We sell drives from a catalogue to builders of packaging, printing and woodworking machines. They ask for a finned industrial servo motor that gives full torque at any speed, including standstill, and fits a narrow machine frame.

1. Rating: 3.8 kW. 21.5 Nm continuously from standstill to 1,680 rpm, 100 Nm for a few seconds, and running on to 8,000 rpm at less torque.
2. The customer's inverter gives three-phase 390 V, reached at 60 Hz, and 40 A for seconds. It reads a one-pole-pair resolver (10 V, 4 kHz), a silicon temperature sensor and a normally closed contact. 230 V is at hand for auxiliaries.
3. Machine side: IEC flange FF165 with 130 mm spigot and four M10 screws on a 165 mm circle. Shaft end 24 k6 x 50 mm, with 8 x 7 mm key and M8 centre thread.
4. Belt pull of 1,150 N at the middle of the shaft end, with 20,000 h of bearing life at rated speed. A push of 500 N along the shaft when a hub is fitted.
5. Space: 190 mm wide, centred on the shaft; 150 mm above the shaft's axis; 480 mm behind the flange face.
6. Mass up to 30 kg, lifted by one hook.
7. Air up to 40 °C, with dust and splashing water: IP54.
8. The power cable must not disturb the feedback signals. Electricians connect everything on site. Power and feedback cables are 11 to 14 mm across, the auxiliary cable 5 to 7 mm.
9. 2,500 motors a year, at a factory cost of no more than 650 euros.
10. We machine, wind, impregnate, paint and test in house. Outside we have foundries, forges, extruders, press shops, moulders, sheet-metal and plating shops, gear cutters, and bearing and electronics distributors.

# The design

**Full torque with the shaft standing still**

Rated output is 21.5 Nm x 176 rad/s = 3.78 kW. The harder demand is the same torque at standstill, where the winding heats as before but a fan on the shaft moves no air. So the blower needs its own motor. A radial blower at the side would have 12.5 mm between a 165 mm wide housing and the limit, and the top is needed for terminals. I put an axial blower behind the motor, on the 230 V supply, and let it push air forward between straight ribs.

For the motor itself I weigh permanent magnets against a cage rotor. Magnets would make it shorter. But a magnet motor wound for 390 V at 1,680 rpm would generate roughly 390 x 8,000/1,680 = 1,860 V if the inverter tripped at top speed, and magnets eat into 650 euros. I choose an induction motor. With 60 Hz and 1,680 rpm only four poles fit, at 1,800 rpm synchronous.

**Iron, copper and cage**

The rotor is 79.3 mm across and 140 mm long. Rated torque asks for 21.5 / (2π x 0.03965² x 0.14) = 15.5 kPa of shear in the gap, which I accept because the air is forced. The stator is 130 mm outside and 80 mm in the bore, so the gap is 0.35 mm. Its 36 teeth are 3.5 mm wide on a 6.98 mm pitch, so 0.8 T in the gap becomes 1.6 T in the teeth. Sheets of 0.5 mm M400-50A are stamped; at this volume the dies pay.

Six groups of three coils carry 29 turns of 1.1 mm wire each. At 9.1 A that is 9.6 A/mm², again a figure that depends on the blower.

The cage is die-cast into the rotor stack in 99.7% aluminium, not in A380 like the other die castings. A380 conducts at about 27% of copper, pure aluminium at about 61%. With A380 I estimate 540 W of rotor loss when hot, out of the 4,050 W that cross the gap: 13% slip, or about 1,560 rpm at 60 Hz. The bars can't grow to make up for it, because the rotor teeth between them are already full of flux. With 99.7% aluminium I estimate some 325 W, which is 8% slip, or about 1,655 rpm in 40 °C air.

**A steel core in an aluminium housing**

A cast-iron housing would hold the core at any temperature. But the aluminium one weighs some 4.5 kg; in iron it would be 12 kg and the motor about 33 kg, over the limit. An extrusion in 6063-T6 also gives long ribs for axial air at no cost per rib, and its die pays at 2,500 a year. The same section holds the channels for the tie rods and open corners for the M10 mounting screws.

Aluminium grows away from steel, so the seat is bored to 129.82 mm, 0.18 mm under the core. With the housing at 90 °C and the core at 105 °C, 0.086 mm of that is lost and 0.094 mm remains. The loosest pair, at 0.105 mm cold, keeps 0.019 mm. Peak torque needs only 0.18 MPa of pressure at a friction of 0.15, and I estimate about 0.9 MPa in that pair. Above roughly 100 °C the loosest pair lets go, so an 8 mm pin through the housing's top enters a notch in the core. At 100 Nm it would see 1,540 N, or 31 MPa in shear.

**Belt pull, bearings and flange**

The bearing centres are 272.5 mm apart and the belt pulls 44 mm in front of the first. The front bearing carries 1,150 x 316.5/272.5 = 1,336 N, and 1,370 N with the rotor's weight. A 6205 (14 kN) would last about 10,500 h at 1,680 rpm. A 6206 (19.5 kN) lasts about 28,000 h. So a 6206 goes in front and a 6205 behind, where the load is under 220 N even with the belt pulling upward.

The front bearing is located. Two circlips hold it on the shaft, and an inner ring clamps it in the flange shield. The rotor blocks a key from behind, so six M3 screws draw the ring from the flange face. The 500 N push puts 83 N on each. The rear bearing floats against a 100 N wave washer, so the shaft can grow.

The shaft is C45. At the inner end of the keyway, peak torque gives 41 MPa of shear and the belt 19 MPa of bending, 73 MPa combined. With notch factors of 3 in bending and 2 in torsion that is 153 MPa, against about 250 MPa in fatigue. Even if it were 32 mm all along, the belt would bow it by about 0.02 mm between the bearings, small against the air gap.

A round FF165 flange is 200 mm wide and breaks the 190 mm limit. Mine is 165 mm square, with its corners on the 200 mm circle. Four M8 rods run from threads in the flange shield to nuts on the rear shield and clamp the housing with 7 kN each. That gives 28 kN x 0.15 x 0.07 m = 290 Nm of friction against 100 Nm. The flange shield is sand-cast in A356: its 19 mm lugs carry the rod threads and stand beside a 6.5 mm web, a mix that invites pores in a die casting. The rear shield, hood, blower casing, resolver cover, boxes and lids have even, thin walls and are die-cast in A380 with draft.

**Keeping 390 V away from the resolver**

One large box would save a lid, but it would run both cables side by side. I use two boxes at opposite ends of the housing: power in front, signals at the rear near the resolver. One casting die serves both, drilled differently, and both take the same lid. M20 glands suit the main cables and an M16 the blower's. In the signal box a small board joins keyed plugs to ten screw terminals. The bought resolver sits behind the rear bearing under its own cover. Two spring claws hold it, so it can be turned to zero.

Foot and lid gaskets are squeezed by 20% against metal stops. The box screws' seats and threads stay unpainted, so they also earth the boxes; the lid screws' seats and threads must be masked too. O-rings seal both shields and the resolver cover. At the shaft there is only a gap of 0.3 mm, 6.5 mm long, in front of a sealed bearing.

**Assembly and service**

The wound core goes into the housing at 200 °C, where the seat has grown by 0.55 mm, and is pinned. The rear shield follows. The rotor, already carrying its bearings and the flange shield, slides in from the front, and the tie rods close the motor. Then come the resolver, its cover, the blower as one unit, the boxes and their leads. Once its cable is disconnected and the earth lug cut off, the blower comes off with four M5 screws.

**Check**

- 21.5 Nm at 1,680 rpm: to be tested. At 60 Hz the motor falls some 25 rpm short in 40 °C air. The inverter makes this up with 61 Hz at the same 390 V: 1,830 rpm less some 150 rpm of slip leaves 1,680 rpm, for about 2% more current. That has nothing to spare, so the slip must be measured hot and the frequency set by it.
- Rated torque at standstill in 40 °C air: to be tested. The cage gives off its 325 W even then, and the thermal switch opens at 150 °C.
- 100 Nm within 40 A: to be tested; shaft, pin and clamping carry it.
- 8,000 rpm: to be tested. The bearings are rated for 12,000 and 14,000 rpm, and the cage has pegs for balancing washers.
- Inverter signals, flange and shaft end: met, with resolver, sensor and contact as asked, 130 mm spigot, 165 mm circle, 24 x 50 mm end, 8 x 7 mm key and M8 thread.
- Bearing life: met by load, about 28,000 h against 20,000 h; the hot grease's life must be confirmed by the bearing's maker. 500 N push: met, 83 N on an M3 screw that bears over 2,000 N.
- Space: missed by the main cables. The motor itself keeps within it: 172 of 190 mm wide, 135 of 150 mm above the axis, 430 of 480 mm behind the flange over the guard's screws. But the main cables leave sideways and need more than the 27 mm left beside their glands to bend. Elbow glands must replace the straight ones, within the 53 mm from box wall to limit; the power cable's way past the signal box has to be worked out, and so has the feedback cable's past the blower's gland, 30 mm behind its own.
- Mass: met, 25.5 of 30 kg. One M8 eye rated for 140 kg lifts it.
- IP54: to be tested. The shaft gap is no lip seal; if it leaks, a seal for 8,000 rpm must be added. The fan motor stands in the open air stream. That motor carries 230 V, so it is bought in IP54. The eye's thread would let water in to the core, so it is set in thread sealant.
- Separate cables, wired on site: met by the two boxes and their glands, for 10 to 15 mm and 4.5 to 8 mm; interference is to be tested. The blower's 230 V shares the signal box with the feedback, and the insulation between them has yet to be worked out.
- 650 euros: not costed, which must be done before release. The magnet-free rotor, the extrusion, and the shared box die and lid serve it.
- One thin spot: the tie-rod threads have under 2 mm of metal beside the notches for the mounting screws. The hot housing stretches each rod from 7 to some 13 kN; a calculation must show that the threads hold this before release.

**Sideways cables**

The model that follows still has the straight glands. They hold up its release, and so do the ways of the power and feedback cables.

design.py (build123d, millimetres) builds the pieces and their assembly, and ends with product, the parts list, where each made piece names the folder of its shop programs. Part 1 of 2:

FILE: design.py
"""Asynchronous servo motor, frame 090: 3.8 kW, 21.5 Nm at 1680 rpm, with resolver, blower and two terminal boxes.

Round pieces are built about z, which points to the rear in the motor; their x lies across it and their y points up.
Stations (names that end in _AT) are measured along the shaft from the flange face.
"""

import functools
import math

from build123d import *


# Flange, IEC B5 FF165
FRAME = 165
AXIS_HEIGHT = FRAME / 2
FLANGE_CORNER_D, FLANGE_T = 200, 11
LUG_W, LUG_T = 94, 19
FLANGE_PARTING = 7
SPIGOT_D, SPIGOT_H = 130, 3.5
MOUNT_PCD, MOUNT_D, MOUNT_SINK = 165, 11, 14
MOUNT_SEAT_D, MOUNT_SEAT_DEPTH = 17, 1.5  # spot face for the M10 screw's head
RECESS_D, RECESS_FLOOR = 100, 5.5
BOSS_D, BOSS_FACE = 48, 2.5
SHAFT_GAP_D = 30.6
RING_PCD, RING_SCREWS, RING_SINK_D, RING_SINK = 75, 6, 6.2, 3.5
RING_SEAL = (3.2, 6, 0.5)  # sealing washer under each head
TIE_PCD, TIE_ANGLE = 156, 56
TIE_L, TIE_TIP_AT = 310, 5  # four M8 rods, class 8.8, draw both shields onto the housing with 7 kN each

# Centring rims of both shields, each with a stretched O-ring 127 x 2
RIM_D, RIM_L, RIM_PLAY = 131, 8, 0.06
RIM_GROOVE_D, GROOVE_W, RIM_GROOVE_FROM, CORD = 127.8, 2.7, 2.6, 2
LEAD_IN = 0.5

# Bearings 6206 (located) and 6205 (floating): bore, outside, width
FRONT_BEARING, FRONT_BEARING_AT = (30, 62, 16), 11
REAR_BEARING, REAR_BEARING_AT = (25, 52, 15), 284
HUB_D, HUB_END, HUB_RELIEF_D, HUB_RELIEF_AT = 87, 29, 54, 9
BEARING_PLAY = 0.02  # seats H7
RING_D, RING_T, RING_BORE, RING_GAP = 84, 6, 52, 0.3  # the ring stands off the hub, so that it bears on the bearing alone
WAVE_OD, WAVE_ID, WAVE_T, WAVE_HIGH, WAVE_PRESS = 51.6, 43.5, 0.6, 2.4, 0.2  # its free height is 4.8, drawn 0.2 into its seat
CLIP_T, CLIP_GROOVE_D, CLIP_GROOVE_W = 1.5, 28.6, 1.6  # DIN 471

# Housing: an extrusion, with the ribs of one quarter as (from, to, root of the groove that follows)
HOUSING_AT, HOUSING_L, HOUSING_TOP = LUG_T, 268, 76
SIDE_RIBS = [(0, 2.5, 72.5), (6.6, 8.4, 72.5), (12, 13.8, 72.5), (17.4, 19.2, 72), (23, 27.6, 64), (34.6, 39.4, 72), (45.1, 46.9, 75)]
TOP_RIBS = [(0, 24.5, 66), (30, 33, 66.5), (37, 40, 71.5), (46.5, 49, 71.5)]
# The corner channel's root is rounded about the mounting hole, to pass an M10 screw's head and its key
CHANNEL = [(75, 50), (81.5, 50), (81.5, 52), (79.5, 53.8), (42, 46.5, MOUNT_SEAT_D / 2), (57, 73.5), (55, 76), (52, 76), (52, 71.5)]
RIB_EDGE = 0.6
HOUSING_BORE, TIE_CHANNEL_D = 128, 9
EYE_AT, EYE_WASHER_T = 154, 2

# Stator and rotor
STACK_AT, SHEET, SHEETS = 69, 0.5, 280
STACK_L = SHEET * SHEETS
STATOR_D, STATOR_BORE, STATOR_SHRINK = 130, 80, 0.18  # the housing is shrunk on at 200 C and still grips the core when the motor is hot
STATOR_LIMIT = 0.055  # plus or minus, on the core's outside diameter
SLOTS, SLOT_FROM, SLOT_TO, SLOT_MOUTH, TOOTH = 36, 41, 55, 2.2, 3.5
SEAMS, SEAM_D = 6, 3  # grooves in which the stack is welded
LOCK_D, LOCK_L, LOCK_AT, LOCK_PLAY = 8, 16, 81, 0.1  # a pin clocks the stack and backs up the shrink fit
NOTCHED = range(round((LOCK_AT - LOCK_D / 2 - STACK_AT) / SHEET) - 1, round((LOCK_AT + LOCK_D / 2 - STACK_AT) / SHEET) + 1)
LINER, LINER_CUFF = 0.3, 2
INNER_TURNS = (43, 57, 22, 32)  # end turns: inner and outer radius, from and to beyond the stack
OUTER_TURNS = (55.5, 62, 3, 22.5)
AIR_GAP = 0.35
ROTOR_D, ROTOR_BORE = STATOR_BORE - 2 * AIR_GAP, 35
BARS, BAR_HEAD_R, BAR_HEAD_D, BAR_FOOT_R, BAR_FOOT_D = 28, 36.6, 4.4, 25.5, 2
SKEW = 360 / SLOTS
END_RING_D, END_RING_BORE, END_RING_T, END_RING_LAND = 78.4, 47, 6.5, 5
VANES, VANE_H, PEG_D, PEG_H = 7, 7, 4, 6

# Shaft: end to IEC 60072, 24 k6 x 50, with centre thread DIN 332 M8 and key DIN 6885 A 8 x 7 x 40
SHAFT_END_D, SHAFT_END_L = 24, 50
KEY_W, KEY_H, KEY_L, KEY_DEPTH, KEY_AT = 8, 7, 40, 4, -27
END_CENTRE = (8, 19, 25, 13)  # thread, its depth, depth drilled, mouth of the centre
SEAT_FIT, CORE_FIT, KEY_FIT = 0.01, 0.08, 0.03  # interference: bearings k5, the core on its knurled seat, keyway P9
SHAFT_FREE_D, SHAFT_FREE_AT, COLLAR_D, COLLAR_L = 34, 31, 39, 10
SHAFT_REAR_D, SHAFT_NECK_D, PIN_D, PIN_CENTRE = 32, 20, 9.5, (5, 12, 15, 6.5)

# Rear shield and blower hood: eight-sided
SHIELD_AT, SHIELD_L, HOOD_L = HOUSING_AT + HOUSING_L, 18, 43
HOOD_W, HOOD_TOP, HOOD_SIDE, HOOD_WALL = 172, 79, 98, 3
HOOD_AT = SHIELD_AT + SHIELD_L
DIE_STOCK = 0.5  # machining stock on die castings
SHIELD_FLOOR, SHIELD_WALL, TIE_PAD_D = 5, 3, 14.5
DRUM_D, DRUM_BORE, WINDOW_D, WINDOW_W = 133, 121, 138, 71
WINDOW_WING = (73.5, 46)  # the side windows run on to the outer grooves: from x, to y
REAR_HUB_D, REAR_HUB_HOLE, PLATFORM_H = 60, 26, 2
HOOD_PCD, HOOD_BOSS_D, HOOD_PILOT_D, HOOD_PILOT_H = 172, 11, 8.5, 2
HOOD_PILOT_SEAT = (8.8, 2.3)  # diameter and depth
RESOLVER_LEAD, RESOLVER_LEAD_D, RESOLVER_CABLE = (36, 90), 6, 3.5  # radius and angle, hole, cable
BLOWER_LEAD, BLOWER_LEAD_D, BLOWER_CABLE = (53.5, 100), 8, 5
PORT_AT, PORT_D, PORT_SCREWS, PORT_COVER = 334, 16, 28, (40, 22, 3)

# Resolver, size 15, with its claws and cover
RESOLVER_D, RESOLVER_L, RESOLVER_ROTOR_D, RESOLVER_LAND, RESOLVER_GROOVE_D = 36.83, 16.1, 20, 3, 33.8
CLAW_R, CLAW_W, CLAW_T, CLAW_PRESS = 32, 12, 0.8, 0.3  # the resolver's land stands proud and bends each claw, which presses with 50 N
RESOLVER_SEAT = RESOLVER_LAND - CLAW_PRESS
RESOLVER_AT = HOOD_AT + PLATFORM_H - RESOLVER_SEAT
SHAFT_REAR_END = RESOLVER_AT + RESOLVER_L - 0.6
COVER_BORE, COVER_H, COVER_WALL, COVER_FLANGE_D, COVER_FLANGE_T = 82, 28, 2.5, 95, 4
COVER_PCD, COVER_ANGLE, COVER_EAR_D, COVER_RING = 104, 60, 10, 86

# Blower
CASING_AT, CASING_L, CASING_D = HOOD_AT + HOOD_L, 77, 153
LUG_PCD, LUG_ANGLE, LUG_D = 162, 35, 10
CASING_BORE, CASING_LIP_D, CASING_LIP_H, CASING_OUTLET = 144, 144, 2, 138
STRUT_W, STRUT_H, FAN_SEAT_D, FAN_PCD, FAN_PILOT_D = 5, 6, 70, 50, 20
FAN_SEAT = STRUT_H - CASING_LIP_H
FAN_BELL_D, FAN_L, IMPELLER_D, BLADES = 72, 62, 140, 5
GUARD_WIRE, GUARD_RINGS = 2, 8

# Terminal boxes; z = 0 is the underside of the foot
POWER_BOX_AT, SIGNAL_BOX_AT = 61, 253
FOOT_W, FOOT_H, BELLY_W, BELLY_H, BOX_W, BOX_H, BOX_R = 67, 6.5, 79.5, 12.5, 88.5, 42, 7
BOX_WALL = 3
TAB_L, TAB_FROM, TAB_TO, TAB_DROP = 37, 33.3, 35.8, 4
PAD_Y, PAD_W, PAD_FROM = -18.5, 10, 23.5  # the small pad on the front wall
ENTRY_Z, ENTRY_FACE, MAIN_ENTRY, SMALL_ENTRY = 27.5, 42, (-11, 20, 28), (19, 16, 23)  # x, thread, seat
PLUG_Z, PLUG_PITCH, PLUG_THREAD = 31, 20, 12
LID_W, LID_H, LID_R, LID_SKIRT, LID_CROWN_W, LID_SCREWS, LID_SINK_D, LID_SINK = 93, 17, 8.5, 5, 83, 76, 8.6, 4
LID_LEDGE, LID_WALL = 2, 2.5
FOOT_GASKET_T, LID_GASKET_T, SQUEEZE = 1, 1.5, 0.2
FOOT_STOP_D, LID_STOP, LID_STOP_PLACE = 7, (4, 1.8), (22, 38.6)  # metal meets metal when the gaskets are squeezed so far
FOOT_SCREWS, LEAD_HOLE, LEAD_HOLE_D, LEAD_WAY_D = (48, 36), (-8, -8), 16, 21
POST_H, EARTH_H, POST_D, BOARD_POSTS, EARTH_POST = 16, 12, 8, [(-9, 19), (9, 19)], (24, -1)
STRIP_PLACE, STRIP_PITCH, STRIP_H = (12, -18), 8, 10
STUD_PITCH, STUD_ROW, STUD_SEAT = 18, 8, 10  # live metal keeps 4 mm of air from the earthed screws
PCB_L, PCB_W, PCB_T, PCB_Y = 58, 30, 1.6, BOARD_POSTS[0][1]
POLES, POLE_PITCH, POLE_ROW, SOCKET_PITCH, SOCKET_ROW = 10, 5.08, -10.5, 2.5, 10
SOCKETS = [(-12, 6), (8, 2), (20, 2)]  # x and poles: resolver, temperature sensor, thermal switch
RATING_PLATE = (70, 36, 0.3)
FOOT_STOP_H = FOOT_GASKET_T * (1 - SQUEEZE)
BOX_Z = HOUSING_TOP + FOOT_STOP_H
LID_Z = BOX_H + LID_GASKET_T * (1 - SQUEEZE) - LID_LEDGE
BOX_SLOPE = math.degrees(math.atan2((BOX_W - BELLY_W) / 2, BOX_H - BELLY_H))

# Threads: pitch, tap drill and clearance hole
PITCH = {2.5: 0.45, 3: 0.5, 4: 0.7, 5: 0.8, 8: 1.25, 12: 1.5, 16: 1.5, 20: 1.5}
TAP_DRILL = {2.5: 2.05, 3: 2.5, 4: 3.3, 5: 4.2, 8: 6.8, 12: 10.5, 16: 14.5, 20: 18.5}
CLEAR = {3: 3.4, 4: 4.5, 5: 5.5, 8: 9}
# Blind threads: size, depth of thread, depth of the drill's full diameter
FOOT_THREAD, LID_THREAD, POST_THREAD, STRIP_THREAD = (4, 8.5, 10), (4, 9.5, 11), (4, 7.6, 9), (2.5, 6.5, 7.5)
CLAW_THREAD, COVER_THREAD, HOOD_THREAD, LUG_THREAD = (4, 8.5, 10), (4, 9.5, 11), (5, 13.5, 15), (4, 10.5, 12)

UP = (Align.CENTER, Align.CENTER, Align.MIN)
DOWN = (Align.CENTER, Align.CENTER, Align.MAX)


def polar(radius, angle):
    return radius * math.cos(math.radians(angle)), radius * math.sin(math.radians(angle))


def circle_of(pcd, count, first=0):
    return [polar(pcd / 2, first + 360 * k / count) for k in range(count)]


def corners_of(length, width):
    return [(-length / 2, -width / 2), (length / 2, -width / 2), (length / 2, width / 2), (-length / 2, width / 2)]


def level(points, z):
    return [(x, y, z) for x, y in points]


def lean(angle, depth):
    return depth * math.tan(math.radians(angle))


MOUNT_HOLES = circle_of(MOUNT_PCD, 4, 45)
TIE_HOLES = circle_of(TIE_PCD, 4, TIE_ANGLE)
RING_HOLES = circle_of(RING_PCD, RING_SCREWS, 90)
HOOD_HOLES = circle_of(HOOD_PCD, 4, 45)
LUG_HOLES = circle_of(LUG_PCD, 4, LUG_ANGLE)
FAN_HOLES = circle_of(FAN_PCD, 4, LUG_ANGLE)
CLAW_HOLES = circle_of(2 * CLAW_R, 2)
COVER_HOLES = circle_of(COVER_PCD, 3, COVER_ANGLE)
LID_HOLES = corners_of(LID_SCREWS, LID_SCREWS)
FOOT_HOLES = corners_of(*FOOT_SCREWS)
POST_TOPS = [*level(BOARD_POSTS, POST_H), (*EARTH_POST, EARTH_H)]
PORT_HOLES = [(-PORT_SCREWS / 2, 0), (PORT_SCREWS / 2, 0)]
STRIP_HOLES = [(STRIP_PLACE[0], STRIP_PLACE[1] + side * STRIP_PITCH / 2) for side in (-1, 1)]


def outline(*corners):
    """A flat outline through corners (x, y), rounded where they are (x, y, radius)."""
    with BuildSketch() as flat:
        Polygon(*[c[:2] for c in corners], align=None)
        for radius in {c[2] for c in corners if len(c) == 3}:
            spots = [c[:2] for c in corners if c[2:] == (radius,)]
            fillet([v for v in flat.vertices() if any(math.dist(s, (v.X, v.Y)) < 1e-4 for s in spots)], radius)
    return flat.sketch


def section(*corners):
    """Half the section of a round piece, through corners (radius, z)."""
    return Plane.XZ * outline(*corners)


def square(width, radius, z):
    with BuildSketch(Plane.XY.offset(z)) as flat:
        RectangleRounded(width, width, radius)
    return flat.sketch


def post(d, height, draft=2):
    """A drafted boss or core pin that is d across at z = 0 and grows toward z = -height."""
    with BuildPart() as cone:
        Cone(d / 2 + lean(draft, height), d / 2, height, align=DOWN)
    return cone.part


def core_pin(d, depth):
    """The cored lead of a hole that is drilled and tapped afterwards."""
    with BuildPart() as cone:
        Cone(d / 2 - lean(2, depth), d / 2, depth, align=DOWN)
    return cone.part


def blind_thread(size, thread, drilled):
    """The room of a tapped blind hole, from its mouth at z = 0 down to the drill's point."""
    core = TAP_DRILL[size] / 2
    with BuildPart() as hole:
        revolve(section((0, 0), (size / 2, 0), (size / 2, -thread), (core, -thread), (core, -drilled), (0, -drilled - lean(20, core))), Axis.Z)
    return hole.part


# ---------------------------------------------------------------- housing and shields


@functools.cache
def housing_profile():
    """The extruded section: ribs, four open corner channels, the bore and eight channels for tie rods."""
    quarter = []
    for k, (start, end, root) in enumerate(SIDE_RIBS):
        quarter += [(SIDE_RIBS[k - 1][2], start), (FRAME / 2, start)] * bool(k) + [(FRAME / 2, end), (root, end)]
    quarter += CHANNEL
    for k, (start, end, root) in reversed(list(enumerate(TOP_RIBS))):
        quarter += [(end, root), (end, HOUSING_TOP)] + [(start, HOUSING_TOP), (start, TOP_RIBS[k - 1][2])] * bool(k)
    quarter = [(*corner, RIB_EDGE)[:3] for corner in quarter]
    half = quarter + [(-x, y, r) for x, y, r in reversed(quarter)]
    with BuildSketch() as profile:
        add(outline(*half, *[(-x, -y, r) for x, y, r in half]))
        Circle(HOUSING_BORE / 2, mode=Mode.SUBTRACT)
        with Locations(*TIE_HOLES, *[(-x, y) for x, y in TIE_HOLES]):
            Circle(TIE_CHANNEL_D / 2, mode=Mode.SUBTRACT)
    return profile.sketch


def housing_top(station, x=0, y=0):
    """A place on the housing's top, in the housing's own coordinates."""
    return Location((y, HOUSING_TOP, station + x - HOUSING_AT), (-90, 0, 0))


STATOR_SEAT_D, STATOR_SEAT_L = STATOR_D - STATOR_SHRINK, STACK_AT + STACK_L - HOUSING_AT
RIM_SEAT_L = RIM_L + 1


def make_housing():
    rim, seat = RIM_D / 2, STATOR_SEAT_D / 2
    with BuildPart() as housing:
        extrude(housing_profile(), amount=HOUSING_L)
        # The stator is shrunk in from the front, up to the shoulder
        revolve(section((0, 0), (rim + LEAD_IN, 0), (rim, 3 * LEAD_IN), (rim, RIM_SEAT_L), (seat, RIM_SEAT_L + 2), (seat, STATOR_SEAT_L), (0, STATOR_SEAT_L)), Axis.Z, mode=Mode.SUBTRACT)
        revolve(section((0, HOUSING_L), (rim + LEAD_IN, HOUSING_L), (rim, HOUSING_L - 3 * LEAD_IN), (rim, HOUSING_L - RIM_SEAT_L), (0, HOUSING_L - RIM_SEAT_L)), Axis.Z, mode=Mode.SUBTRACT)
        for box in (POWER_BOX_AT, SIGNAL_BOX_AT):
            with Locations(housing_top(box, *LEAD_HOLE)):
                Cylinder(LEAD_WAY_D / 2, 20, align=DOWN, mode=Mode.SUBTRACT)
            with Locations(*[housing_top(box, *hole) for hole in FOOT_HOLES]):
                add(blind_thread(*FOOT_THREAD), mode=Mode.SUBTRACT)
        with Locations(housing_top(LOCK_AT)):  # for the stator's pin, under the power box
            Cylinder((LOCK_D + LOCK_PLAY) / 2, 20, align=DOWN, mode=Mode.SUBTRACT)
        with Locations(housing_top(EYE_AT)):
            Cylinder(8 / 2, 20, align=DOWN, mode=Mode.SUBTRACT)
    return housing.part


def flange_blank(stock=0):
    """The sand casting of the flange shield, with so much stock on the faces that are turned."""
    notch = [(LUG_W / 2, FRAME / 2), (49.5, 70), (49.5, 49.5, 10), (70, 49.5), (FRAME / 2, LUG_W / 2), (95, LUG_W / 2), (LUG_W / 2, 95)]
    rim, back, top = RIM_D / 2 + stock, LUG_T + stock, LUG_T + RIM_L + stock
    gap, seat, web = SHAFT_GAP_D / 2 - 2.5, FRONT_BEARING[1] / 2 - 2.5, 12
    with BuildPart() as blank:
        with BuildSketch(Plane.XY.offset(FLANGE_PARTING)) as plate:
            Rectangle(FRAME, FRAME)
            Circle(FLANGE_CORNER_D / 2, mode=Mode.INTERSECT)
            fillet(plate.vertices(), 4)
        extrude(plate.sketch, amount=back - FLANGE_PARTING, taper=1)
        extrude(plate.sketch, amount=-FLANGE_PARTING - stock, taper=1)
        with BuildSketch(Plane.XY.offset(FLANGE_T)) as notches:  # room for the mounting screws
            with PolarLocations(0, 4):
                add(outline(*notch))
        extrude(notches.sketch, amount=back - FLANGE_T, taper=-2, mode=Mode.SUBTRACT)
        revolve(section((0, -SPIGOT_H - stock), (SPIGOT_D / 2 + stock, -SPIGOT_H - stock), (SPIGOT_D / 2 + 1.1 * stock, -stock), (rim + 0.15 * stock, back), (rim, top), (HUB_D / 2 + 5, top), (HUB_D / 2 + 5, HUB_END + stock), (0, HUB_END + stock)), Axis.Z)
        # The recess round the shaft
        revolve(section((0, -10), (RECESS_D / 2 + 0.6, -10), (RECESS_D / 2 - 0.9, RECESS_FLOOR, 3), (BOSS_D / 2 + 1.5, RECESS_FLOOR, 2), (BOSS_D / 2, BOSS_FACE, 1), (0, BOSS_FACE)), Axis.Z, mode=Mode.SUBTRACT)
        # The trough between hub and rim, and the cored bearing seat
        revolve(section((HUB_D / 2 - 0.4, 35), (HUB_D / 2 + 0.5, web, 4), (57.5, web, 4), (58.4, 35)), Axis.Z, mode=Mode.SUBTRACT)
        revolve(section((0, 0), (gap + 0.3, 0), (gap, FLANGE_PARTING), (gap + 0.2, FRONT_BEARING_AT + 2), (seat - 0.5, FRONT_BEARING_AT + 2, 3), (seat + 0.3, 35), (0, 35)), Axis.Z, mode=Mode.SUBTRACT)
    return blank.part


def rim_groove(shoulder, way):
    """The section that the lathe takes from a centring rim which stands on z = shoulder and points up (1) or down (-1)."""
    rim, root = (RIM_D - RIM_PLAY) / 2, RIM_GROOVE_D / 2
    corners = [(rim, 0), (rim, RIM_GROOVE_FROM), (root, RIM_GROOVE_FROM), (root, RIM_GROOVE_FROM + GROOVE_W), (rim, RIM_GROOVE_FROM + GROOVE_W), (rim, RIM_L - LEAD_IN), (rim - LEAD_IN, RIM_L), (55, RIM_L), (55, RIM_L + 5), (110, RIM_L + 5), (110, 0)]
    return section(*[(r, shoulder + way * z) for r, z in corners])


def make_flange_shield():
    seat, spigot = (FRONT_BEARING[1] + BEARING_PLAY) / 2, SPIGOT_D / 2
    with BuildPart() as shield:
        add(flange_blank())
        revolve(rim_groove(LUG_T, 1), Axis.Z, mode=Mode.SUBTRACT)
        revolve(section((spigot - LEAD_IN, -SPIGOT_H), (spigot + 1, -SPIGOT_H), (spigot, -SPIGOT_H + LEAD_IN)), Axis.Z, mode=Mode.SUBTRACT)
        revolve(section((0, 0), (SHAFT_GAP_D / 2, 0), (SHAFT_GAP_D / 2, HUB_RELIEF_AT), (HUB_RELIEF_D / 2, HUB_RELIEF_AT), (HUB_RELIEF_D / 2, FRONT_BEARING_AT), (seat, FRONT_BEARING_AT), (seat, HUB_END - LEAD_IN), (seat + LEAD_IN, HUB_END), (0, HUB_END)), Axis.Z, mode=Mode.SUBTRACT)
        with Locations(*level(MOUNT_HOLES, FLANGE_T - MOUNT_SEAT_DEPTH)):
            Cylinder(MOUNT_SEAT_D / 2, LUG_T, align=UP, mode=Mode.SUBTRACT)
        with Locations(Plane.YX):  # from the flange face
            with Locations(*[(y, x) for x, y in MOUNT_HOLES]):
                CounterSinkHole(MOUNT_D / 2, MOUNT_SINK / 2, counter_sink_angle=90)
        with Locations(*TIE_HOLES):
            Cylinder(8 / 2, LUG_T, align=UP, mode=Mode.SUBTRACT)
        with Locations(*RING_HOLES):
            Cylinder(CLEAR[3] / 2, HUB_END, align=UP, mode=Mode.SUBTRACT)
            Cylinder(RING_SINK_D / 2, RECESS_FLOOR + RING_SINK, align=UP, mode=Mode.SUBTRACT)
    return shield.part


RING_PILOT_D, RING_PILOT_H = FRONT_BEARING[1] - 0.2, HUB_END + RING_GAP - FRONT_BEARING_AT - FRONT_BEARING[2]


def make_bearing_ring():
    """Clamps the front bearing's outer ring in the flange shield"""
    pilot, c = RING_PILOT_D / 2, LEAD_IN
    with BuildPart() as ring:
        revolve(section((RING_BORE / 2, -RING_PILOT_H), (pilot - c, -RING_PILOT_H), (pilot, c - RING_PILOT_H), (pilot, 0), (RING_D / 2 - c, 0), (RING_D / 2, c), (RING_D / 2, RING_T), (RING_BORE / 2, RING_T)), Axis.Z)
        with Locations(*RING_HOLES):
            Hole(3 / 2)
    return ring.part


def octagon(inset=0, z=0):
    """The outline of rear shield and hood; the top stands lower, to clear the signal box."""
    side, diagonal = HOOD_W / 2 - inset, (HOOD_W + HOOD_SIDE) / 2 - inset * math.sqrt(2)
    top, bottom = HOOD_TOP - inset, AXIS_HEIGHT - inset
    half = [(diagonal - bottom, -bottom), (side, side - diagonal), (side, diagonal - side), (diagonal - top, top)]
    return Plane.XY.offset(z) * outline(*[(x, y, 2) for x, y in half + [(-x, y) for x, y in reversed(half)]])


def corner_bosses(z):
    """The four bosses of the hood's screws, each run into its slanted wall"""
    reach = (HOOD_W + HOOD_SIDE) / 2 / math.sqrt(2) - HOOD_WALL + 0.8 - HOOD_PCD / 2
    with BuildSketch(Plane.XY.offset(z)) as bosses:
        with PolarLocations(HOOD_PCD / 2, 4, 45):
            Circle(HOOD_BOSS_D / 2)
            Rectangle(reach, HOOD_BOSS_D, align=(Align.MIN, Align.CENTER))
    return bosses.sketch


REAR_SEAT_FROM = REAR_BEARING_AT - SHIELD_AT - 1
REAR_SEAT_TO = REAR_BEARING_AT - SHIELD_AT + REAR_BEARING[2] + WAVE_HIGH
PLATFORM_D, PLATFORM_Z = COVER_BORE - 0.3, SHIELD_L + PLATFORM_H
RESOLVER_SEAT_D = RESOLVER_D + 0.04


@functools.cache
def rear_shield_casting():
    """Bearing hub and drum inside an eight-sided shroud; the air leaves by four windows between them."""
    s, rim, drum, hub, seat = DIE_STOCK, RIM_D / 2, DRUM_D / 2, REAR_HUB_D / 2, REAR_BEARING[1] / 2
    back, inside, hole = SHIELD_L + s, SHIELD_L - SHIELD_WALL, REAR_HUB_HOLE / 2 - s
    with BuildPart() as casting:
        extrude(octagon(0, -s), amount=back + s, taper=1)
        extrude(octagon(HOOD_WALL + 0.4, SHIELD_FLOOR), amount=back - SHIELD_FLOOR, taper=-2.5, mode=Mode.SUBTRACT)
        with BuildSketch(Plane.XY.offset(-s)) as windows:
            add(octagon(HOOD_WALL + 0.4 + lean(2.5, SHIELD_FLOOR + s)))
            Circle(WINDOW_D / 2, mode=Mode.SUBTRACT)
            edge, (wing_x, wing_y) = WINDOW_W / 2, WINDOW_WING
            bridge = [(edge, edge), (wing_x, edge), (wing_x, wing_y), (HOOD_W, wing_y), (edge, HOOD_W)]
            for sx, sy in corners_of(2, 2):
                add(outline(*[(sx * x, sy * y) for x, y in bridge[:: int(sx * sy)]]), mode=Mode.SUBTRACT)
            fillet(windows.vertices(), 2)
        extrude(windows.sketch, amount=SHIELD_FLOOR + s, taper=-2, mode=Mode.SUBTRACT)
        # All that follows lies inside
        Cylinder(drum - 2, 3 * SHIELD_L, mode=Mode.SUBTRACT)
        revolve(section(
            (hole, REAR_SEAT_TO - s), (seat - 0.8, REAR_SEAT_TO - s, 0.8), (seat - 0.3, REAR_SEAT_FROM - s), (hub, REAR_SEAT_FROM - s), (hub + 0.8, inside, 1),
            (DRUM_BORE / 2 - 0.9, inside, 1), (DRUM_BORE / 2, -RIM_L - s), (rim + 0.3, -RIM_L - s), (rim + 0.6, -s), (drum + 0.2, -s), (drum + 0.2, SHIELD_FLOOR), (drum - 0.4, back),
            (PLATFORM_D / 2 + 0.6, back), (PLATFORM_D / 2 + 0.4, PLATFORM_Z + s), (RESOLVER_D / 2 - 0.3, PLATFORM_Z + s), (RESOLVER_D / 2 - 0.6, PLATFORM_Z - RESOLVER_SEAT + s), (hole + 0.2, PLATFORM_Z - RESOLVER_SEAT + s)), Axis.Z)
        with BuildSketch(Plane.XY.offset(inside + 1)) as ribs:
            with PolarLocations((hub + DRUM_BORE / 2) / 2, 6):
                Rectangle(DRUM_BORE / 2 - hub + 3, 3.2)
        extrude(ribs.sketch, amount=-9, taper=3)
        with Locations(*level(CLAW_HOLES, PLATFORM_Z - CLAW_THREAD[2] - 3), *level(COVER_HOLES, SHIELD_L - COVER_THREAD[2] - 3)):
            Cone(3.8, 4.3, 11.5 - PLATFORM_H, align=UP)
        with Locations(*level(COVER_HOLES, inside + 1)):
            Cone(4.3, 4.4, 2.5, align=DOWN)
        with Locations(*level(TIE_HOLES, back)):
            add(post(TIE_PAD_D, back - SHIELD_FLOOR + 1))
        extrude(corner_bosses(back), amount=SHIELD_FLOOR - 1 - back, taper=-2)
        with Locations(*level(HOOD_HOLES, back)):
            add(core_pin(TAP_DRILL[5] - 0.3, 11), mode=Mode.SUBTRACT)
        with Locations(*level(TIE_HOLES, back)):
            add(core_pin(CLEAR[8] + 0.8, back + s), mode=Mode.SUBTRACT)
        with Locations(*level(CLAW_HOLES, PLATFORM_Z + s), *level(COVER_HOLES, back)):
            add(core_pin(TAP_DRILL[4] - 0.2, 8), mode=Mode.SUBTRACT)
    return casting.part


def make_rear_shield():
    seat, pocket, hole = (REAR_BEARING[1] + BEARING_PLAY) / 2, RESOLVER_SEAT_D / 2, REAR_HUB_HOLE / 2
    floor, c = PLATFORM_Z - RESOLVER_SEAT, LEAD_IN
    with BuildPart() as shield:
        add(rear_shield_casting())
        revolve(rim_groove(0, -1), Axis.Z, mode=Mode.SUBTRACT)
        revolve(section(
            (0, -10), (35, -10), (35, REAR_SEAT_FROM), (seat + c, REAR_SEAT_FROM), (seat, REAR_SEAT_FROM + c), (seat, REAR_SEAT_TO), (hole, REAR_SEAT_TO), (hole, floor), (pocket, floor),
            (pocket, PLATFORM_Z - c), (pocket + c, PLATFORM_Z), (PLATFORM_D / 2 - c, PLATFORM_Z), (PLATFORM_D / 2, PLATFORM_Z - c), (PLATFORM_D / 2, SHIELD_L), (110, SHIELD_L), (110, 30), (0, 30)), Axis.Z, mode=Mode.SUBTRACT)
        for holes, z, thread in ((CLAW_HOLES, PLATFORM_Z, CLAW_THREAD), (COVER_HOLES, SHIELD_L, COVER_THREAD), (HOOD_HOLES, SHIELD_L, HOOD_THREAD)):
            with Locations(*level(holes, z)):
                add(blind_thread(*thread), mode=Mode.SUBTRACT)
        with Locations(*level(HOOD_HOLES, SHIELD_L)):  # seats for the hood's pilots
            Cylinder(HOOD_PILOT_SEAT[0] / 2, HOOD_PILOT_SEAT[1], align=DOWN, mode=Mode.SUBTRACT)
        for lead, d in ((RESOLVER_LEAD, RESOLVER_LEAD_D), (BLOWER_LEAD, BLOWER_LEAD_D)):
            with Locations(polar(*lead)):
                Hole(d / 2)
    return shield.part


# ---------------------------------------------------------------- stator and rotor


def slot_corners(inset=0):
    """A stator slot along x, between teeth with parallel flanks."""
    half = lambda r: lean(180 / SLOTS, r) - TOOTH / 2 - inset
    near, far = SLOT_FROM + inset, SLOT_TO - inset
    return [(near, -half(near), 0.6 - inset), (far, -half(far), 2 - inset), (far, half(far), 2 - inset), (near, half(near), 0.6 - inset)]


def slot_punch():
    """The slot with its mouth, which runs on into the bore."""
    mouth = SLOT_MOUTH / 2
    return [(STATOR_BORE / 2 - 1, -mouth), (SLOT_FROM, -mouth), *slot_corners(), (SLOT_FROM, mouth), (STATOR_BORE / 2 - 1, mouth)]


SLOT_ANGLES = [360 * (k + 0.5) / SLOTS for k in range(SLOTS)]
SEAM_PLACES = circle_of(STATOR_D, SEAMS)


def make_stator_lamination():
    """The whole stack, welded in its grooves; the sheets under the pin are notched."""
    with BuildPart() as stack:
        with BuildSketch():
            Circle(STATOR_D / 2)
            Circle(STATOR_BORE / 2, mode=Mode.SUBTRACT)
            with PolarLocations(0, SLOTS, SLOT_ANGLES[0]):
                add(outline(*slot_punch()), mode=Mode.SUBTRACT)
            with Locations(*SEAM_PLACES):
                Circle(SEAM_D / 2, mode=Mode.SUBTRACT)
        extrude(amount=STACK_L)
        with BuildSketch(Plane.XY.offset(NOTCHED.start * SHEET)):
            add(outline(*notch_punch()))
        extrude(amount=len(NOTCHED) * SHEET, mode=Mode.SUBTRACT)
    return stack.part


def notch_punch():
    """The notch for the stator's pin, in the top of the yoke."""
    half, floor, top = LOCK_D / 2 + LOCK_PLAY, HOUSING_TOP - LOCK_L, STATOR_D / 2 + 0.5
    return [(-half, floor, 0.5), (half, floor, 0.5), (half, top), (-half, top)]


def bar_corners():
    """A drop-shaped rotor slot along x."""
    taper = (BAR_HEAD_D - BAR_FOOT_D) / 2 / (BAR_HEAD_R - BAR_FOOT_R)
    near, far = BAR_FOOT_R - BAR_FOOT_D / 2, BAR_HEAD_R + BAR_HEAD_D / 2
    foot, head = BAR_FOOT_D / 2 * (1 - taper), BAR_HEAD_D / 2 * (1 + taper)
    return [(near, -foot, 0.4 * BAR_FOOT_D), (far, -head, 0.45 * BAR_HEAD_D), (far, head, 0.45 * BAR_HEAD_D), (near, foot, 0.4 * BAR_FOOT_D)]


def make_rotor_lamination():
    with BuildPart() as sheet:
        with BuildSketch():
            Circle(ROTOR_D / 2)
            Circle(ROTOR_BORE / 2, mode=Mode.SUBTRACT)
            with PolarLocations(0, BARS):
                add(outline(*bar_corners()), mode=Mode.SUBTRACT)
        extrude(amount=SHEET)
    return sheet.part


@functools.cache
def skewed_bar():
    return Solid.extrude_linear_with_rotation(outline(*bar_corners()).face(), (0, 0, 0), (0, 0, STACK_L), SKEW)


@functools.cache
def end_ring():
    """One shorting ring, with vanes that stir the air and pegs for balancing washers."""
    outer, inner, middle = END_RING_D / 2, END_RING_BORE / 2, (END_RING_D + END_RING_BORE) / 4
    with BuildPart() as ring:
        revolve(section((inner, 0), (outer, 0), (outer, END_RING_LAND), (outer - 0.2, END_RING_T, 1), (inner + lean(4, END_RING_T), END_RING_T, 1)), Axis.Z)
        with BuildSketch(Plane.XY.offset(END_RING_T)):
            with PolarLocations(middle, VANES):
                SlotOverall(11, 3)
        extrude(amount=VANE_H, taper=4)
        with Locations(*level(circle_of(2 * middle, VANES, 180 / VANES), END_RING_T + PEG_H)):
            add(post(PEG_D - 0.8, PEG_H, 4))
    return ring.part


def make_cage():
    """Cast into the skewed rotor stack: 28 bars and two shorting rings."""
    with BuildPart() as cage:
        with PolarLocations(0, BARS):
            add(skewed_bar())
        with Locations(Location((0, 0, 0), (180, 0, 0)), Location((0, 0, STACK_L))):
            add(end_ring())
    return cage.part


CLIP_GROOVES = [FRONT_BEARING_AT - CLIP_GROOVE_W, FRONT_BEARING_AT + FRONT_BEARING[2]]
# The shaft's steps from the front: diameter, and the station at which each ends
SHAFT_STEPS = [
    (SHAFT_END_D + SEAT_FIT, 0),
    (FRONT_BEARING[0] + SEAT_FIT, SHAFT_FREE_AT),
    (SHAFT_FREE_D, STACK_AT - COLLAR_L),
    (COLLAR_D, STACK_AT),
    (ROTOR_BORE + CORE_FIT, STACK_AT + STACK_L + 2),
    (SHAFT_REAR_D, REAR_BEARING_AT),
    (REAR_BEARING[0] + SEAT_FIT, REAR_BEARING_AT + REAR_BEARING[2] + 1),
    (SHAFT_NECK_D, RESOLVER_AT),
    (PIN_D, SHAFT_REAR_END),
]
END_CHAMFER = 1.2


def shaft_corners():
    """The shaft's outline, with a lead-in wherever something is pushed on."""
    corners, start = [], -SHAFT_END_L
    for d, end in SHAFT_STEPS:
        r, first = d / 2, END_CHAMFER if start < 0 else LEAD_IN
        before = [(r - first, start), (r, start + first)] if start < STACK_AT else [(r, start)]
        corners += before + ([(r, end - LEAD_IN), (r - LEAD_IN, end)] if end > STACK_AT else [(r, end)])
        start = end
    return corners


def make_shaft():
    """The core seat's straight knurl is left undrawn"""
    with BuildPart() as shaft:
        revolve(section((0, -SHAFT_END_L), *shaft_corners(), (0, SHAFT_REAR_END)), Axis.Z)
        for start in CLIP_GROOVES:
            revolve(section((CLIP_GROOVE_D / 2, start), (20, start), (20, start + CLIP_GROOVE_W), (CLIP_GROOVE_D / 2, start + CLIP_GROOVE_W)), Axis.Z, mode=Mode.SUBTRACT)
        for end, (*thread, sink) in ((Location((0, 0, -SHAFT_END_L), (180, 0, 0)), END_CENTRE), (Location((0, 0, SHAFT_REAR_END)), PIN_CENTRE)):
            with Locations(end):
                add(blind_thread(*thread), mode=Mode.SUBTRACT)
                Cone(0, sink / 2, lean(60, sink / 2), align=DOWN, mode=Mode.SUBTRACT)  # 60 degree centre
        with BuildSketch(Plane.ZX.offset(SHAFT_END_D / 2 - KEY_DEPTH)):
            with Locations((KEY_AT, 0)):
                SlotOverall(KEY_L, KEY_W - KEY_FIT)
        extrude(amount=KEY_H, mode=Mode.SUBTRACT)
    return shaft.part


# ---------------------------------------------------------------- resolver mounting


def make_resolver_claw():
    """Its toe reaches into the resolver's groove; the screw stands at the origin."""
    with BuildPart() as claw:
        with BuildSketch() as flat:
            with Locations((-CLAW_R / 2 + 2.5, 0)):
                Rectangle(CLAW_R + 7, CLAW_W)
            with Locations((-CLAW_R, 0)):
                Circle(RESOLVER_GROOVE_D / 2 + 0.2, mode=Mode.SUBTRACT)
            fillet(flat.vertices().group_by(Axis.X)[-1], 3)
            Circle(CLEAR[4] / 2, mode=Mode.SUBTRACT)
        extrude(amount=CLAW_T)
    return claw.part


COVER_GROOVE_DEPTH = 0.75 * CORD


def make_resolver_cover():
    bore, flange, top = COVER_BORE / 2, COVER_FLANGE_D / 2, COVER_H - COVER_WALL
    groove, wall = (COVER_RING + CORD) / 2, COVER_BORE / 2 + COVER_WALL
    with BuildPart() as cover:
        with BuildSketch() as foot:
            Circle(flange)
            with PolarLocations(COVER_PCD / 2 - 4, 3, COVER_ANGLE):
                SlotCenterToCenter(8, COVER_EAR_D)
            fillet(foot.vertices().filter_by(lambda v: abs(math.hypot(v.X, v.Y) - flange) < 0.01), 2)
        extrude(amount=COVER_FLANGE_T, taper=3)
        revolve(section((0, 1), (wall + 1.5, 1), (wall + 1.5, COVER_FLANGE_T), (wall, COVER_FLANGE_T, 1), (wall - lean(2, COVER_H), COVER_H, 4), (0, COVER_H)), Axis.Z)
        revolve(section((0, 0), (bore + LEAD_IN, 0), (bore, LEAD_IN), (bore - lean(2, top), top, 1.5), (0, top)), Axis.Z, mode=Mode.SUBTRACT)
        revolve(section((groove - GROOVE_W / 2 - 0.15, 0), (groove - GROOVE_W / 2, COVER_GROOVE_DEPTH), (groove + GROOVE_W / 2, COVER_GROOVE_DEPTH), (groove + GROOVE_W / 2 + 0.15, 0)), Axis.Z, mode=Mode.SUBTRACT)
        with Locations(*COVER_HOLES):
            Cone(CLEAR[4] / 2 + 0.25, CLEAR[4] / 2, COVER_FLANGE_T, align=UP, mode=Mode.SUBTRACT)
    return cover.part


# ---------------------------------------------------------------- blower

HOOD_DRAFT, HOOD_INSET = 0.8, lean(1, SHIELD_L + DIE_STOCK)
PORT_Z = PORT_AT - HOOD_AT
# The hood's drafted top, where the port lies, in the hood's own coordinates
PORT_FACE = Location((0, HOOD_TOP - HOOD_INSET - lean(HOOD_DRAFT, PORT_Z), PORT_Z), (HOOD_DRAFT - 90, 0, 0))


@functools.cache
def hood_casting():
    inside, mouth = HOOD_L - HOOD_WALL, CASING_LIP_D / 2 + 0.3
    with BuildPart() as hood:
        extrude(octagon(HOOD_INSET), amount=HOOD_L, taper=HOOD_DRAFT)
        fillet(hood.faces().sort_by(Axis.Z)[-1].edges(), 1.5)
        # All that follows lies inside
        with BuildPart(mode=Mode.SUBTRACT) as room:
            extrude(octagon(HOOD_INSET + HOOD_WALL - 0.5), amount=inside, taper=1.5)
            fillet(room.faces().sort_by(Axis.Z)[-1].edges(), 0.8)
        extrude(corner_bosses(0), amount=inside + 1, taper=-1.2)
        with Locations(*HOOD_HOLES):
            Cone(HOOD_PILOT_D / 2 - 0.15, HOOD_PILOT_D / 2, HOOD_PILOT_H, align=DOWN)
        with BuildSketch(Plane.XY.offset(inside + 1)) as pads:  # thread length for the port cover's screws
            with Locations(*[(x, HOOD_TOP - HOOD_WALL - 1.2) for x, _ in PORT_HOLES]):
                RectangleRounded(9, 5.4, 1.5)
        extrude(pads.sketch, amount=PORT_Z - inside - 6, taper=2)
        with Locations((0, 0, inside)):
            Cone(mouth, mouth + 0.3, HOOD_WALL, align=UP, mode=Mode.SUBTRACT)
        with Locations(*level(LUG_HOLES, inside)):
            Cone(CLEAR[4] / 2, CLEAR[4] / 2 + 0.25, HOOD_WALL, align=UP, mode=Mode.SUBTRACT)
        with Locations(*level(HOOD_HOLES, HOOD_L)):
            Cone(CLEAR[5] / 2, CLEAR[5] / 2 + 0.5, HOOD_L + HOOD_PILOT_H, align=DOWN, mode=Mode.SUBTRACT)
    return hood.part


def make_blower_hood():
    with BuildPart() as hood:
        add(hood_casting())
        with Locations(PORT_FACE):  # a port under the oval cover
            Cylinder(PORT_D / 2, 10, align=DOWN, mode=Mode.SUBTRACT)
            with Locations(*PORT_HOLES):
                Cylinder(4 / 2, 10, align=DOWN, mode=Mode.SUBTRACT)
    return hood.part


def make_port_cover():
    with BuildPart() as cover:
        with BuildSketch():
            SlotOverall(*PORT_COVER[:2])
            with Locations(*PORT_HOLES):
                Circle(CLEAR[4] / 2, mode=Mode.SUBTRACT)
        extrude(amount=PORT_COVER[2])
    return cover.part


@functools.cache
def casing_casting():
    bore, outlet, lip, front = CASING_BORE / 2, CASING_OUTLET / 2, CASING_LIP_D / 2, -CASING_LIP_H
    with BuildPart() as casing:
        with BuildSketch(Plane.XY.offset(CASING_L)) as rim:
            Circle(CASING_D / 2)
            with PolarLocations(LUG_PCD / 2 - 4, 4, LUG_ANGLE):
                SlotCenterToCenter(8, LUG_D + 0.6)
            fillet(rim.vertices().filter_by(lambda v: abs(math.hypot(v.X, v.Y) - CASING_D / 2) < 0.01), 3)
        extrude(amount=-CASING_L, taper=0.6)
        # Lip, bore, struts and motor seat
        Cone(lip - 0.3, lip, CASING_LIP_H, align=DOWN)
        revolve(section((0, front), (outlet - 0.3, front), (outlet, FAN_SEAT - 1), (bore, FAN_SEAT + 2), (bore + lean(1.1, CASING_L - 8), CASING_L - 2), (bore + 2.3, CASING_L), (0, CASING_L)), Axis.Z, mode=Mode.SUBTRACT)
        with BuildSketch(Plane.XY.offset(front)) as spider:
            Circle(FAN_SEAT_D / 2)
            with PolarLocations(outlet / 2, 4, LUG_ANGLE):
                Rectangle(outlet + 3, STRUT_W)
            fillet(spider.vertices().filter_by(lambda v: abs(math.hypot(v.X, v.Y) - FAN_SEAT_D / 2) < 0.01), 4)
        extrude(amount=STRUT_H, taper=4)
        for holes, d in ((FAN_HOLES, CLEAR[4]), ([(0, 0)], FAN_PILOT_D - 1.4)):
            with Locations(*level(holes, front)):
                Cone(d / 2, d / 2 + 0.4, STRUT_H, align=UP, mode=Mode.SUBTRACT)
        with Locations(*LUG_MOUTHS):
            add(core_pin(TAP_DRILL[4] - 0.2, 9), mode=Mode.SUBTRACT)
    return casing.part


LUG_MOUTHS = [Location((x, y, z), (turn, 0, 0)) for z, turn in ((0, 180), (CASING_L, 0)) for x, y in LUG_HOLES]


def make_blower_casing():
    with BuildPart() as casing:
        add(casing_casting())
        Hole(FAN_PILOT_D / 2)
        with Locations(*LUG_MOUTHS):
            add(blind_thread(*LUG_THREAD), mode=Mode.SUBTRACT)
    return casing.part

# ---------------------------------------------------------------- terminal boxes


def box_body(inset=0):
    """Foot, shoulder and tapered wall of a box; with an inset, what lies so far under its skin."""
    slant = 0.4 * inset
    rows = [(FOOT_W - 0.6, BOX_R - 2, inset), (FOOT_W, BOX_R - 2, FOOT_H + slant), (BELLY_W, BOX_R, BELLY_H + slant), (BOX_W, BOX_R, BOX_H)]
    with BuildPart() as body:
        loft([square(width - 2 * inset, radius - inset, z) for width, radius, z in rows], ruled=True)
        if inset == BOX_WALL:
            fillet(body.faces().sort_by(Axis.Z)[0].edges(), 1)
    return body.part


def entry(x):
    """The seat of a gland in the near wall, with z pointing out."""
    return Location((x, -ENTRY_FACE, ENTRY_Z), (90, 0, 0))


PLUG_SEATS = [Location((k * PLUG_PITCH, BELLY_W / 2 + lean(BOX_SLOPE, PLUG_Z - BELLY_H), PLUG_Z), (-90 - BOX_SLOPE, 0, 0)) for k in (-1, 0, 1)]


@functools.cache
def box_casting():
    """One die serves both boxes."""
    face, rim = ENTRY_FACE, BOX_W / 2
    with BuildPart() as box:
        add(box_body())
        for side in (-1, 1):  # tabs that stand in the housing's grooves
            with BuildSketch(Plane.XY.offset(BELLY_H - 2)):
                with Locations((0, side * (TAB_FROM + TAB_TO) / 2)):
                    RectangleRounded(TAB_L, TAB_TO - TAB_FROM + 0.7, 0.8)
            extrude(amount=2 - BELLY_H - TAB_DROP, taper=1.5)
        with BuildSketch(Plane.XY.offset(BOX_H - 1.5)):
            with Locations((2.75 - rim, PAD_Y)):
                RectangleRounded(5, PAD_W + 0.6, 1)
        extrude(amount=PAD_FROM - BOX_H + 1.5, taper=1)
        for x, _, seat in (MAIN_ENTRY, SMALL_ENTRY):  # pads under the glands
            with Locations(Location((x, -face - 0.7, ENTRY_Z), (91.5, 0, 0))):
                Cylinder(seat / 2 - 0.5, 4, align=DOWN)
        # All that follows lies inside
        add(box_body(BOX_WALL), mode=Mode.SUBTRACT)
        with Locations(*FOOT_HOLES):
            Cone(FOOT_STOP_D / 2 - 0.1, FOOT_STOP_D / 2, FOOT_STOP_H, align=DOWN)
        with BuildPart(mode=Mode.PRIVATE) as bosses:
            with BuildSketch(Plane.XY.offset(BOX_H)):  # thread length for glands and plugs
                with Locations((0, -face), (0, face)):
                    Rectangle(LID_SCREWS, 9)
            extrude(amount=BELLY_H - BOX_H - 4.5, taper=-2)
            with Locations(*level(LID_HOLES, BOX_H)):
                add(post(9, BOX_H - BELLY_H + 4, 1.5))
            for top in POST_TOPS:
                with Locations(top):
                    add(post(POST_D, top[2] - 1, 2.5))
            with BuildSketch(Plane.XY.offset(STRIP_H)):
                with Locations(STRIP_PLACE):
                    SlotOverall(2 * STRIP_PITCH + 4, 5.5, rotation=90)
            extrude(amount=1 - STRIP_H, taper=-3)
            add(box_body(BOX_WALL / 2), mode=Mode.INTERSECT)
        add(bosses.part)
        with Locations(*level(LID_HOLES, BOX_H), *POST_TOPS):
            add(core_pin(TAP_DRILL[4] - 0.2, 8), mode=Mode.SUBTRACT)
        for holes, d in ((FOOT_HOLES, CLEAR[4]), ([LEAD_HOLE], LEAD_HOLE_D)):
            with Locations(*level(holes, -FOOT_STOP_H)):
                Cone(d / 2 - 0.05, d / 2 + 0.2, BOX_WALL + FOOT_STOP_H, align=UP, mode=Mode.SUBTRACT)
    return box.part


def machined_box(entries):
    with BuildPart() as box:
        add(box_casting())
        for x, thread, seat in entries:
            with Locations(entry(x)):
                Cylinder(seat / 2, 5, align=UP, mode=Mode.SUBTRACT)
                Cylinder(thread / 2, 9, align=DOWN, mode=Mode.SUBTRACT)
        for mouths, thread in ((level(LID_HOLES, BOX_H), LID_THREAD), (POST_TOPS, POST_THREAD)):
            with Locations(*mouths):
                add(blind_thread(*thread), mode=Mode.SUBTRACT)
    return box.part


def make_power_box():
    return machined_box([MAIN_ENTRY])


def make_signal_box():
    with BuildPart() as box:
        add(machined_box([MAIN_ENTRY, SMALL_ENTRY]))
        with Locations(*PLUG_SEATS):
            Cylinder(PLUG_THREAD / 2, 16, mode=Mode.SUBTRACT)
        with Locations(*level(STRIP_HOLES, STRIP_H)):
            add(blind_thread(*STRIP_THREAD), mode=Mode.SUBTRACT)
    return box.part


def make_lid():
    crown, edge = LID_CROWN_W / 2, LID_W / 2 - 0.2
    with BuildPart() as lid:
        extrude(square(LID_CROWN_W, 5, LID_SKIRT - 1), amount=LID_H - LID_SKIRT + 1, taper=2)
        fillet(lid.faces().sort_by(Axis.Z)[-1].edges(), 3)
        extrude(square(LID_W, LID_R, 0), amount=LID_SKIRT, taper=1.5)
        with BuildPart(mode=Mode.PRIVATE) as ear:
            extrude(Plane.XY.offset(LID_SKIRT) * outline((20, crown - 4), (crown - 4, 20), (edge, 36.5, 4), (edge, edge, LID_R - 0.2), (36.5, edge, 4)), amount=LID_H - LID_SKIRT, taper=1)
        with PolarLocations(0, 4):
            add(ear.part)
        with Locations(*level(LID_HOLES, LID_H)):
            Cone(LID_SINK_D / 2, LID_SINK_D / 2 + 0.3, LID_SINK, align=DOWN, mode=Mode.SUBTRACT)
        # Skirt, gasket ledge and room
        extrude(square(BOX_W + 0.9, BOX_R + 0.4, 0), amount=LID_LEDGE, taper=5, mode=Mode.SUBTRACT)
        with BuildPart(mode=Mode.PRIVATE) as room:
            with BuildSketch(Plane.XY.offset(LID_LEDGE)) as mouth:
                Rectangle(LID_CROWN_W - 2 * LID_WALL + 0.2, LID_CROWN_W - 2 * LID_WALL + 0.2)
                with Locations(*LID_HOLES):
                    Circle(6.2, mode=Mode.SUBTRACT)
                fillet(mouth.vertices(), 2)
            extrude(amount=LID_H - LID_WALL - LID_LEDGE, taper=2.5)
            fillet(room.faces().sort_by(Axis.Z)[-1].edges(), 1)
        add(room.part, mode=Mode.SUBTRACT)
        with BuildSketch(Plane.XY.offset(BOX_H - LID_Z)):  # ribs that stop on the box's rim, whichever way the lid is turned
            with PolarLocations(0, 4):
                with Locations(LID_STOP_PLACE, (-LID_STOP_PLACE[0], LID_STOP_PLACE[1])):
                    RectangleRounded(*LID_STOP, 0.5)
        extrude(amount=LID_H - LID_WALL, taper=-2)
        with Locations(*level(LID_HOLES, LID_LEDGE)):
            Cone(CLEAR[4] / 2 + 0.45, CLEAR[4] / 2, LID_H - LID_SINK - LID_LEDGE, align=UP, mode=Mode.SUBTRACT)
    return lid.part


LID_GASKET_W, LID_GASKET_BAND, LID_GASKET_EAR = BOX_W, 4.5, 5.5
FOOT_GASKET_RELIEF, FOOT_GASKET_LAND, FOOT_GASKET_TONGUE = FOOT_STOP_D + 0.5, 4, 5
FOOT_GASKET = (FOOT_W - 3, 2 * TOP_RIBS[0][1] + 2, 3)  # length, width, corner radius


def lid_gasket_window():
    inner, ear = LID_GASKET_W / 2 - LID_GASKET_BAND, LID_SCREWS / 2 - LID_GASKET_EAR
    corner = [(inner, ear, 1), (ear, ear, 4), (ear, inner, 1)]
    return [(sx * x, sy * y, r) for sx, sy in ((1, 1), (-1, 1), (-1, -1), (1, -1)) for x, y, r in corner[:: sx * sy]]


def make_lid_gasket():
    with BuildPart() as gasket:
        with BuildSketch():
            RectangleRounded(LID_GASKET_W, LID_GASKET_W, BOX_R)
            add(outline(*lid_gasket_window()), mode=Mode.SUBTRACT)
            with Locations(*LID_HOLES):
                Circle(CLEAR[4] / 2, mode=Mode.SUBTRACT)
        extrude(amount=LID_GASKET_T)
    return gasket.part


def foot_gasket_window():
    """Leaves a band so narrow that the box is drawn down onto its stops, and a tongue over the stator's pin, whichever way it is laid"""
    (stop_x, stop_y), relief, tongue = FOOT_HOLES[2], FOOT_GASKET_RELIEF / 2, FOOT_GASKET_TONGUE / 2
    tip, end, top, side = LOCK_AT - POWER_BOX_AT - LOCK_D / 4, stop_x + relief, stop_y + relief, TOP_RIBS[0][1] - RIB_EDGE - FOOT_GASKET_LAND
    corner = [(tip, tongue, 2), (end, tongue, 2), (end, top, relief), (stop_x - relief, top, 2), (stop_x - 2 * relief, side, 2)]
    return [(sx * x, sy * y, r) for sx, sy in ((1, 1), (-1, 1), (-1, -1), (1, -1)) for x, y, r in corner[:: sx * sy]]


def make_foot_gasket():
    with BuildPart() as gasket:
        with BuildSketch():
            RectangleRounded(*FOOT_GASKET)
            add(outline(*foot_gasket_window()), mode=Mode.SUBTRACT)
        extrude(amount=FOOT_GASKET_T)
    return gasket.part


def row(count, pitch, x=0, y=0):
    return [(x + (k - (count - 1) / 2) * pitch, y) for k in range(count)]


PCB_HOLES = [(x, 0) for x, _ in BOARD_POSTS]


def make_connection_board():
    """Joins the plugs of resolver, temperature sensor and thermal switch to ten screw terminals"""
    with BuildPart() as board:
        with BuildSketch():
            RectangleRounded(PCB_L, PCB_W, 2)
            with Locations(*PCB_HOLES):
                Circle(4.3 / 2, mode=Mode.SUBTRACT)
            with Locations(*row(POLES, POLE_PITCH, y=POLE_ROW)):
                Circle(1.3 / 2, mode=Mode.SUBTRACT)
            with Locations(*[pin for x, poles in SOCKETS for pin in row(poles, SOCKET_PITCH, x, SOCKET_ROW)]):
                Circle(1 / 2, mode=Mode.SUBTRACT)
        extrude(amount=PCB_T)
    return board.part


# ---------------------------------------------------------------- winding


def make_slot_liner():
    """Liner and wedge of one slot, drawn as one sleeve"""
    with BuildPart() as liner:
        with BuildSketch(Plane.XY.offset(-LINER_CUFF)):
            add(outline(*slot_corners()))
            add(outline(*slot_corners(LINER)), mode=Mode.SUBTRACT)
        extrude(amount=STACK_L + 2 * LINER_CUFF)
    return liner.part


COIL_SLOTS = [side * (3.5 + k) * 360 / SLOTS for side in (-1, 1) for k in range(3)]
COIL_SPAN = 118


def coil_group(turns):
    """Three concentric coils in slots 1-12, 2-11 and 3-10, their end turns laced into one bundle."""
    inner, outer, near, far = turns
    edge = min(outer - inner, far - near) * 0.42
    with BuildPart() as coils:
        with BuildSketch(Plane.XY.offset(2 - far)):
            with Locations(*[Rot(0, 0, angle) for angle in COIL_SLOTS]):
                add(outline(*slot_corners(LINER)))
        extrude(amount=STACK_L + 2 * far - 4)
        for start in (-far, STACK_L + near):
            end = start + far - near
            revolve(Rot(0, 0, -COIL_SPAN / 2) * section((inner, start, edge), (outer, start, edge), (outer, end, edge), (inner, end, edge)), Axis.Z, COIL_SPAN)
            if inner > SLOT_TO:  # the coil sides bend out over the other plane's
                for angle in COIL_SLOTS:
                    extrude(Rot(0, 0, angle) * section((48, start + 3, 2), (inner + 3, start + 3), (inner + 3, end - 3), (48, end - 3, 2)), amount=2, both=True)
    return coils.part


def make_inner_coil_group():
    return coil_group(INNER_TURNS)


def make_outer_coil_group():
    return coil_group(OUTER_TURNS)


def sleeved_sensor(length, width, thick):
    with BuildPart() as sensor:
        with BuildSketch():
            RectangleRounded(width, length, 1)
        extrude(amount=thick)
        fillet(sensor.faces().sort_by(Axis.Z)[-1].edges(), 0.8)
    return sensor.part


# ---------------------------------------------------------------- bearings and what holds them


BALLS = 9


def bearing_half(bearing, inner):
    """The inner ring with its balls and their cage, or the outer ring with its seals."""
    bore, outside, width = bearing
    pitch, ball, middle = (bore + outside) / 4, 0.15 * (outside - bore), width / 2
    low, high = pitch - 0.6 * ball, pitch + 0.6 * ball
    near, far = (bore / 2, low) if inner else (high, outside / 2)
    with BuildPart() as ring:
        revolve(section((near, 0), (far, 0), (far, width), (near, width)), Axis.Z)
        chamfer(ring.edges().filter_by(GeomType.CIRCLE).filter_by(lambda e: abs(e.radius - (near if inner else far)) < 0.01), 0.5)
        if inner:
            revolve(section((pitch - 1, middle - 0.6), (pitch + 1, middle - 0.6), (pitch + 1, middle + 0.6), (pitch - 1, middle + 0.6)), Axis.Z)
            with Locations(*level(circle_of(2 * pitch, BALLS, 10), middle)):
                Sphere(ball)
        else:
            with Locations((0, 0, middle)):
                Torus(pitch, ball + 0.02, mode=Mode.SUBTRACT)
            for z in (0.5, width - 1.5):
                revolve(section((low + 0.1, z), (high, z), (high, z + 1), (low + 0.1, z + 1)), Axis.Z)
    return ring.part


def make_wave_washer():
    wave = (WAVE_HIGH + WAVE_PRESS - WAVE_T) / 2
    crest = lambda d: Edge.make_spline([(*polar(d / 2, a), wave + wave * math.cos(math.radians(3 * a))) for a in range(0, 360, 10)], periodic=True)
    with BuildPart() as washer:
        extrude(Face.make_surface_from_curves(crest(WAVE_ID), crest(WAVE_OD)), amount=WAVE_T, dir=(0, 0, 1))
    return washer.part


def make_circlip():
    inner, lug, back, wide, gap = CLIP_GROOVE_D / 2, 5, 3.5, 4, 4.2
    across = (gap + wide) / 2
    with BuildPart() as clip:
        with BuildSketch() as flat:
            with Locations((0, 0.2 * back)):
                Circle(inner + 0.8 * back)
            with Locations((-across, -0.6 * inner), (across, -0.6 * inner)):
                Rectangle(wide, inner + lug, align=(Align.CENTER, Align.MAX))
            Circle(inner + lug, mode=Mode.INTERSECT)
            Circle(inner, mode=Mode.SUBTRACT)
            Rectangle(gap, inner + 2 * lug, align=(Align.CENTER, Align.MAX), mode=Mode.SUBTRACT)
            fillet(flat.vertices(), 0.5)
            with Locations(*[(side * across, -math.sqrt((inner + lug - 2) ** 2 - across**2)) for side in (-1, 1)]):
                Circle(1, mode=Mode.SUBTRACT)
        extrude(amount=CLIP_T)
    return clip.part


def make_key():
    with BuildPart() as key:
        with BuildSketch():
            SlotOverall(KEY_L, KEY_W)
        extrude(amount=KEY_H)
        chamfer(key.edges().group_by(Axis.Z)[0] + key.edges().group_by(Axis.Z)[-1], 0.3)
    return key.part


def o_ring(bore):
    with BuildPart() as ring:
        Torus((bore + CORD) / 2, CORD / 2)
    return ring.part
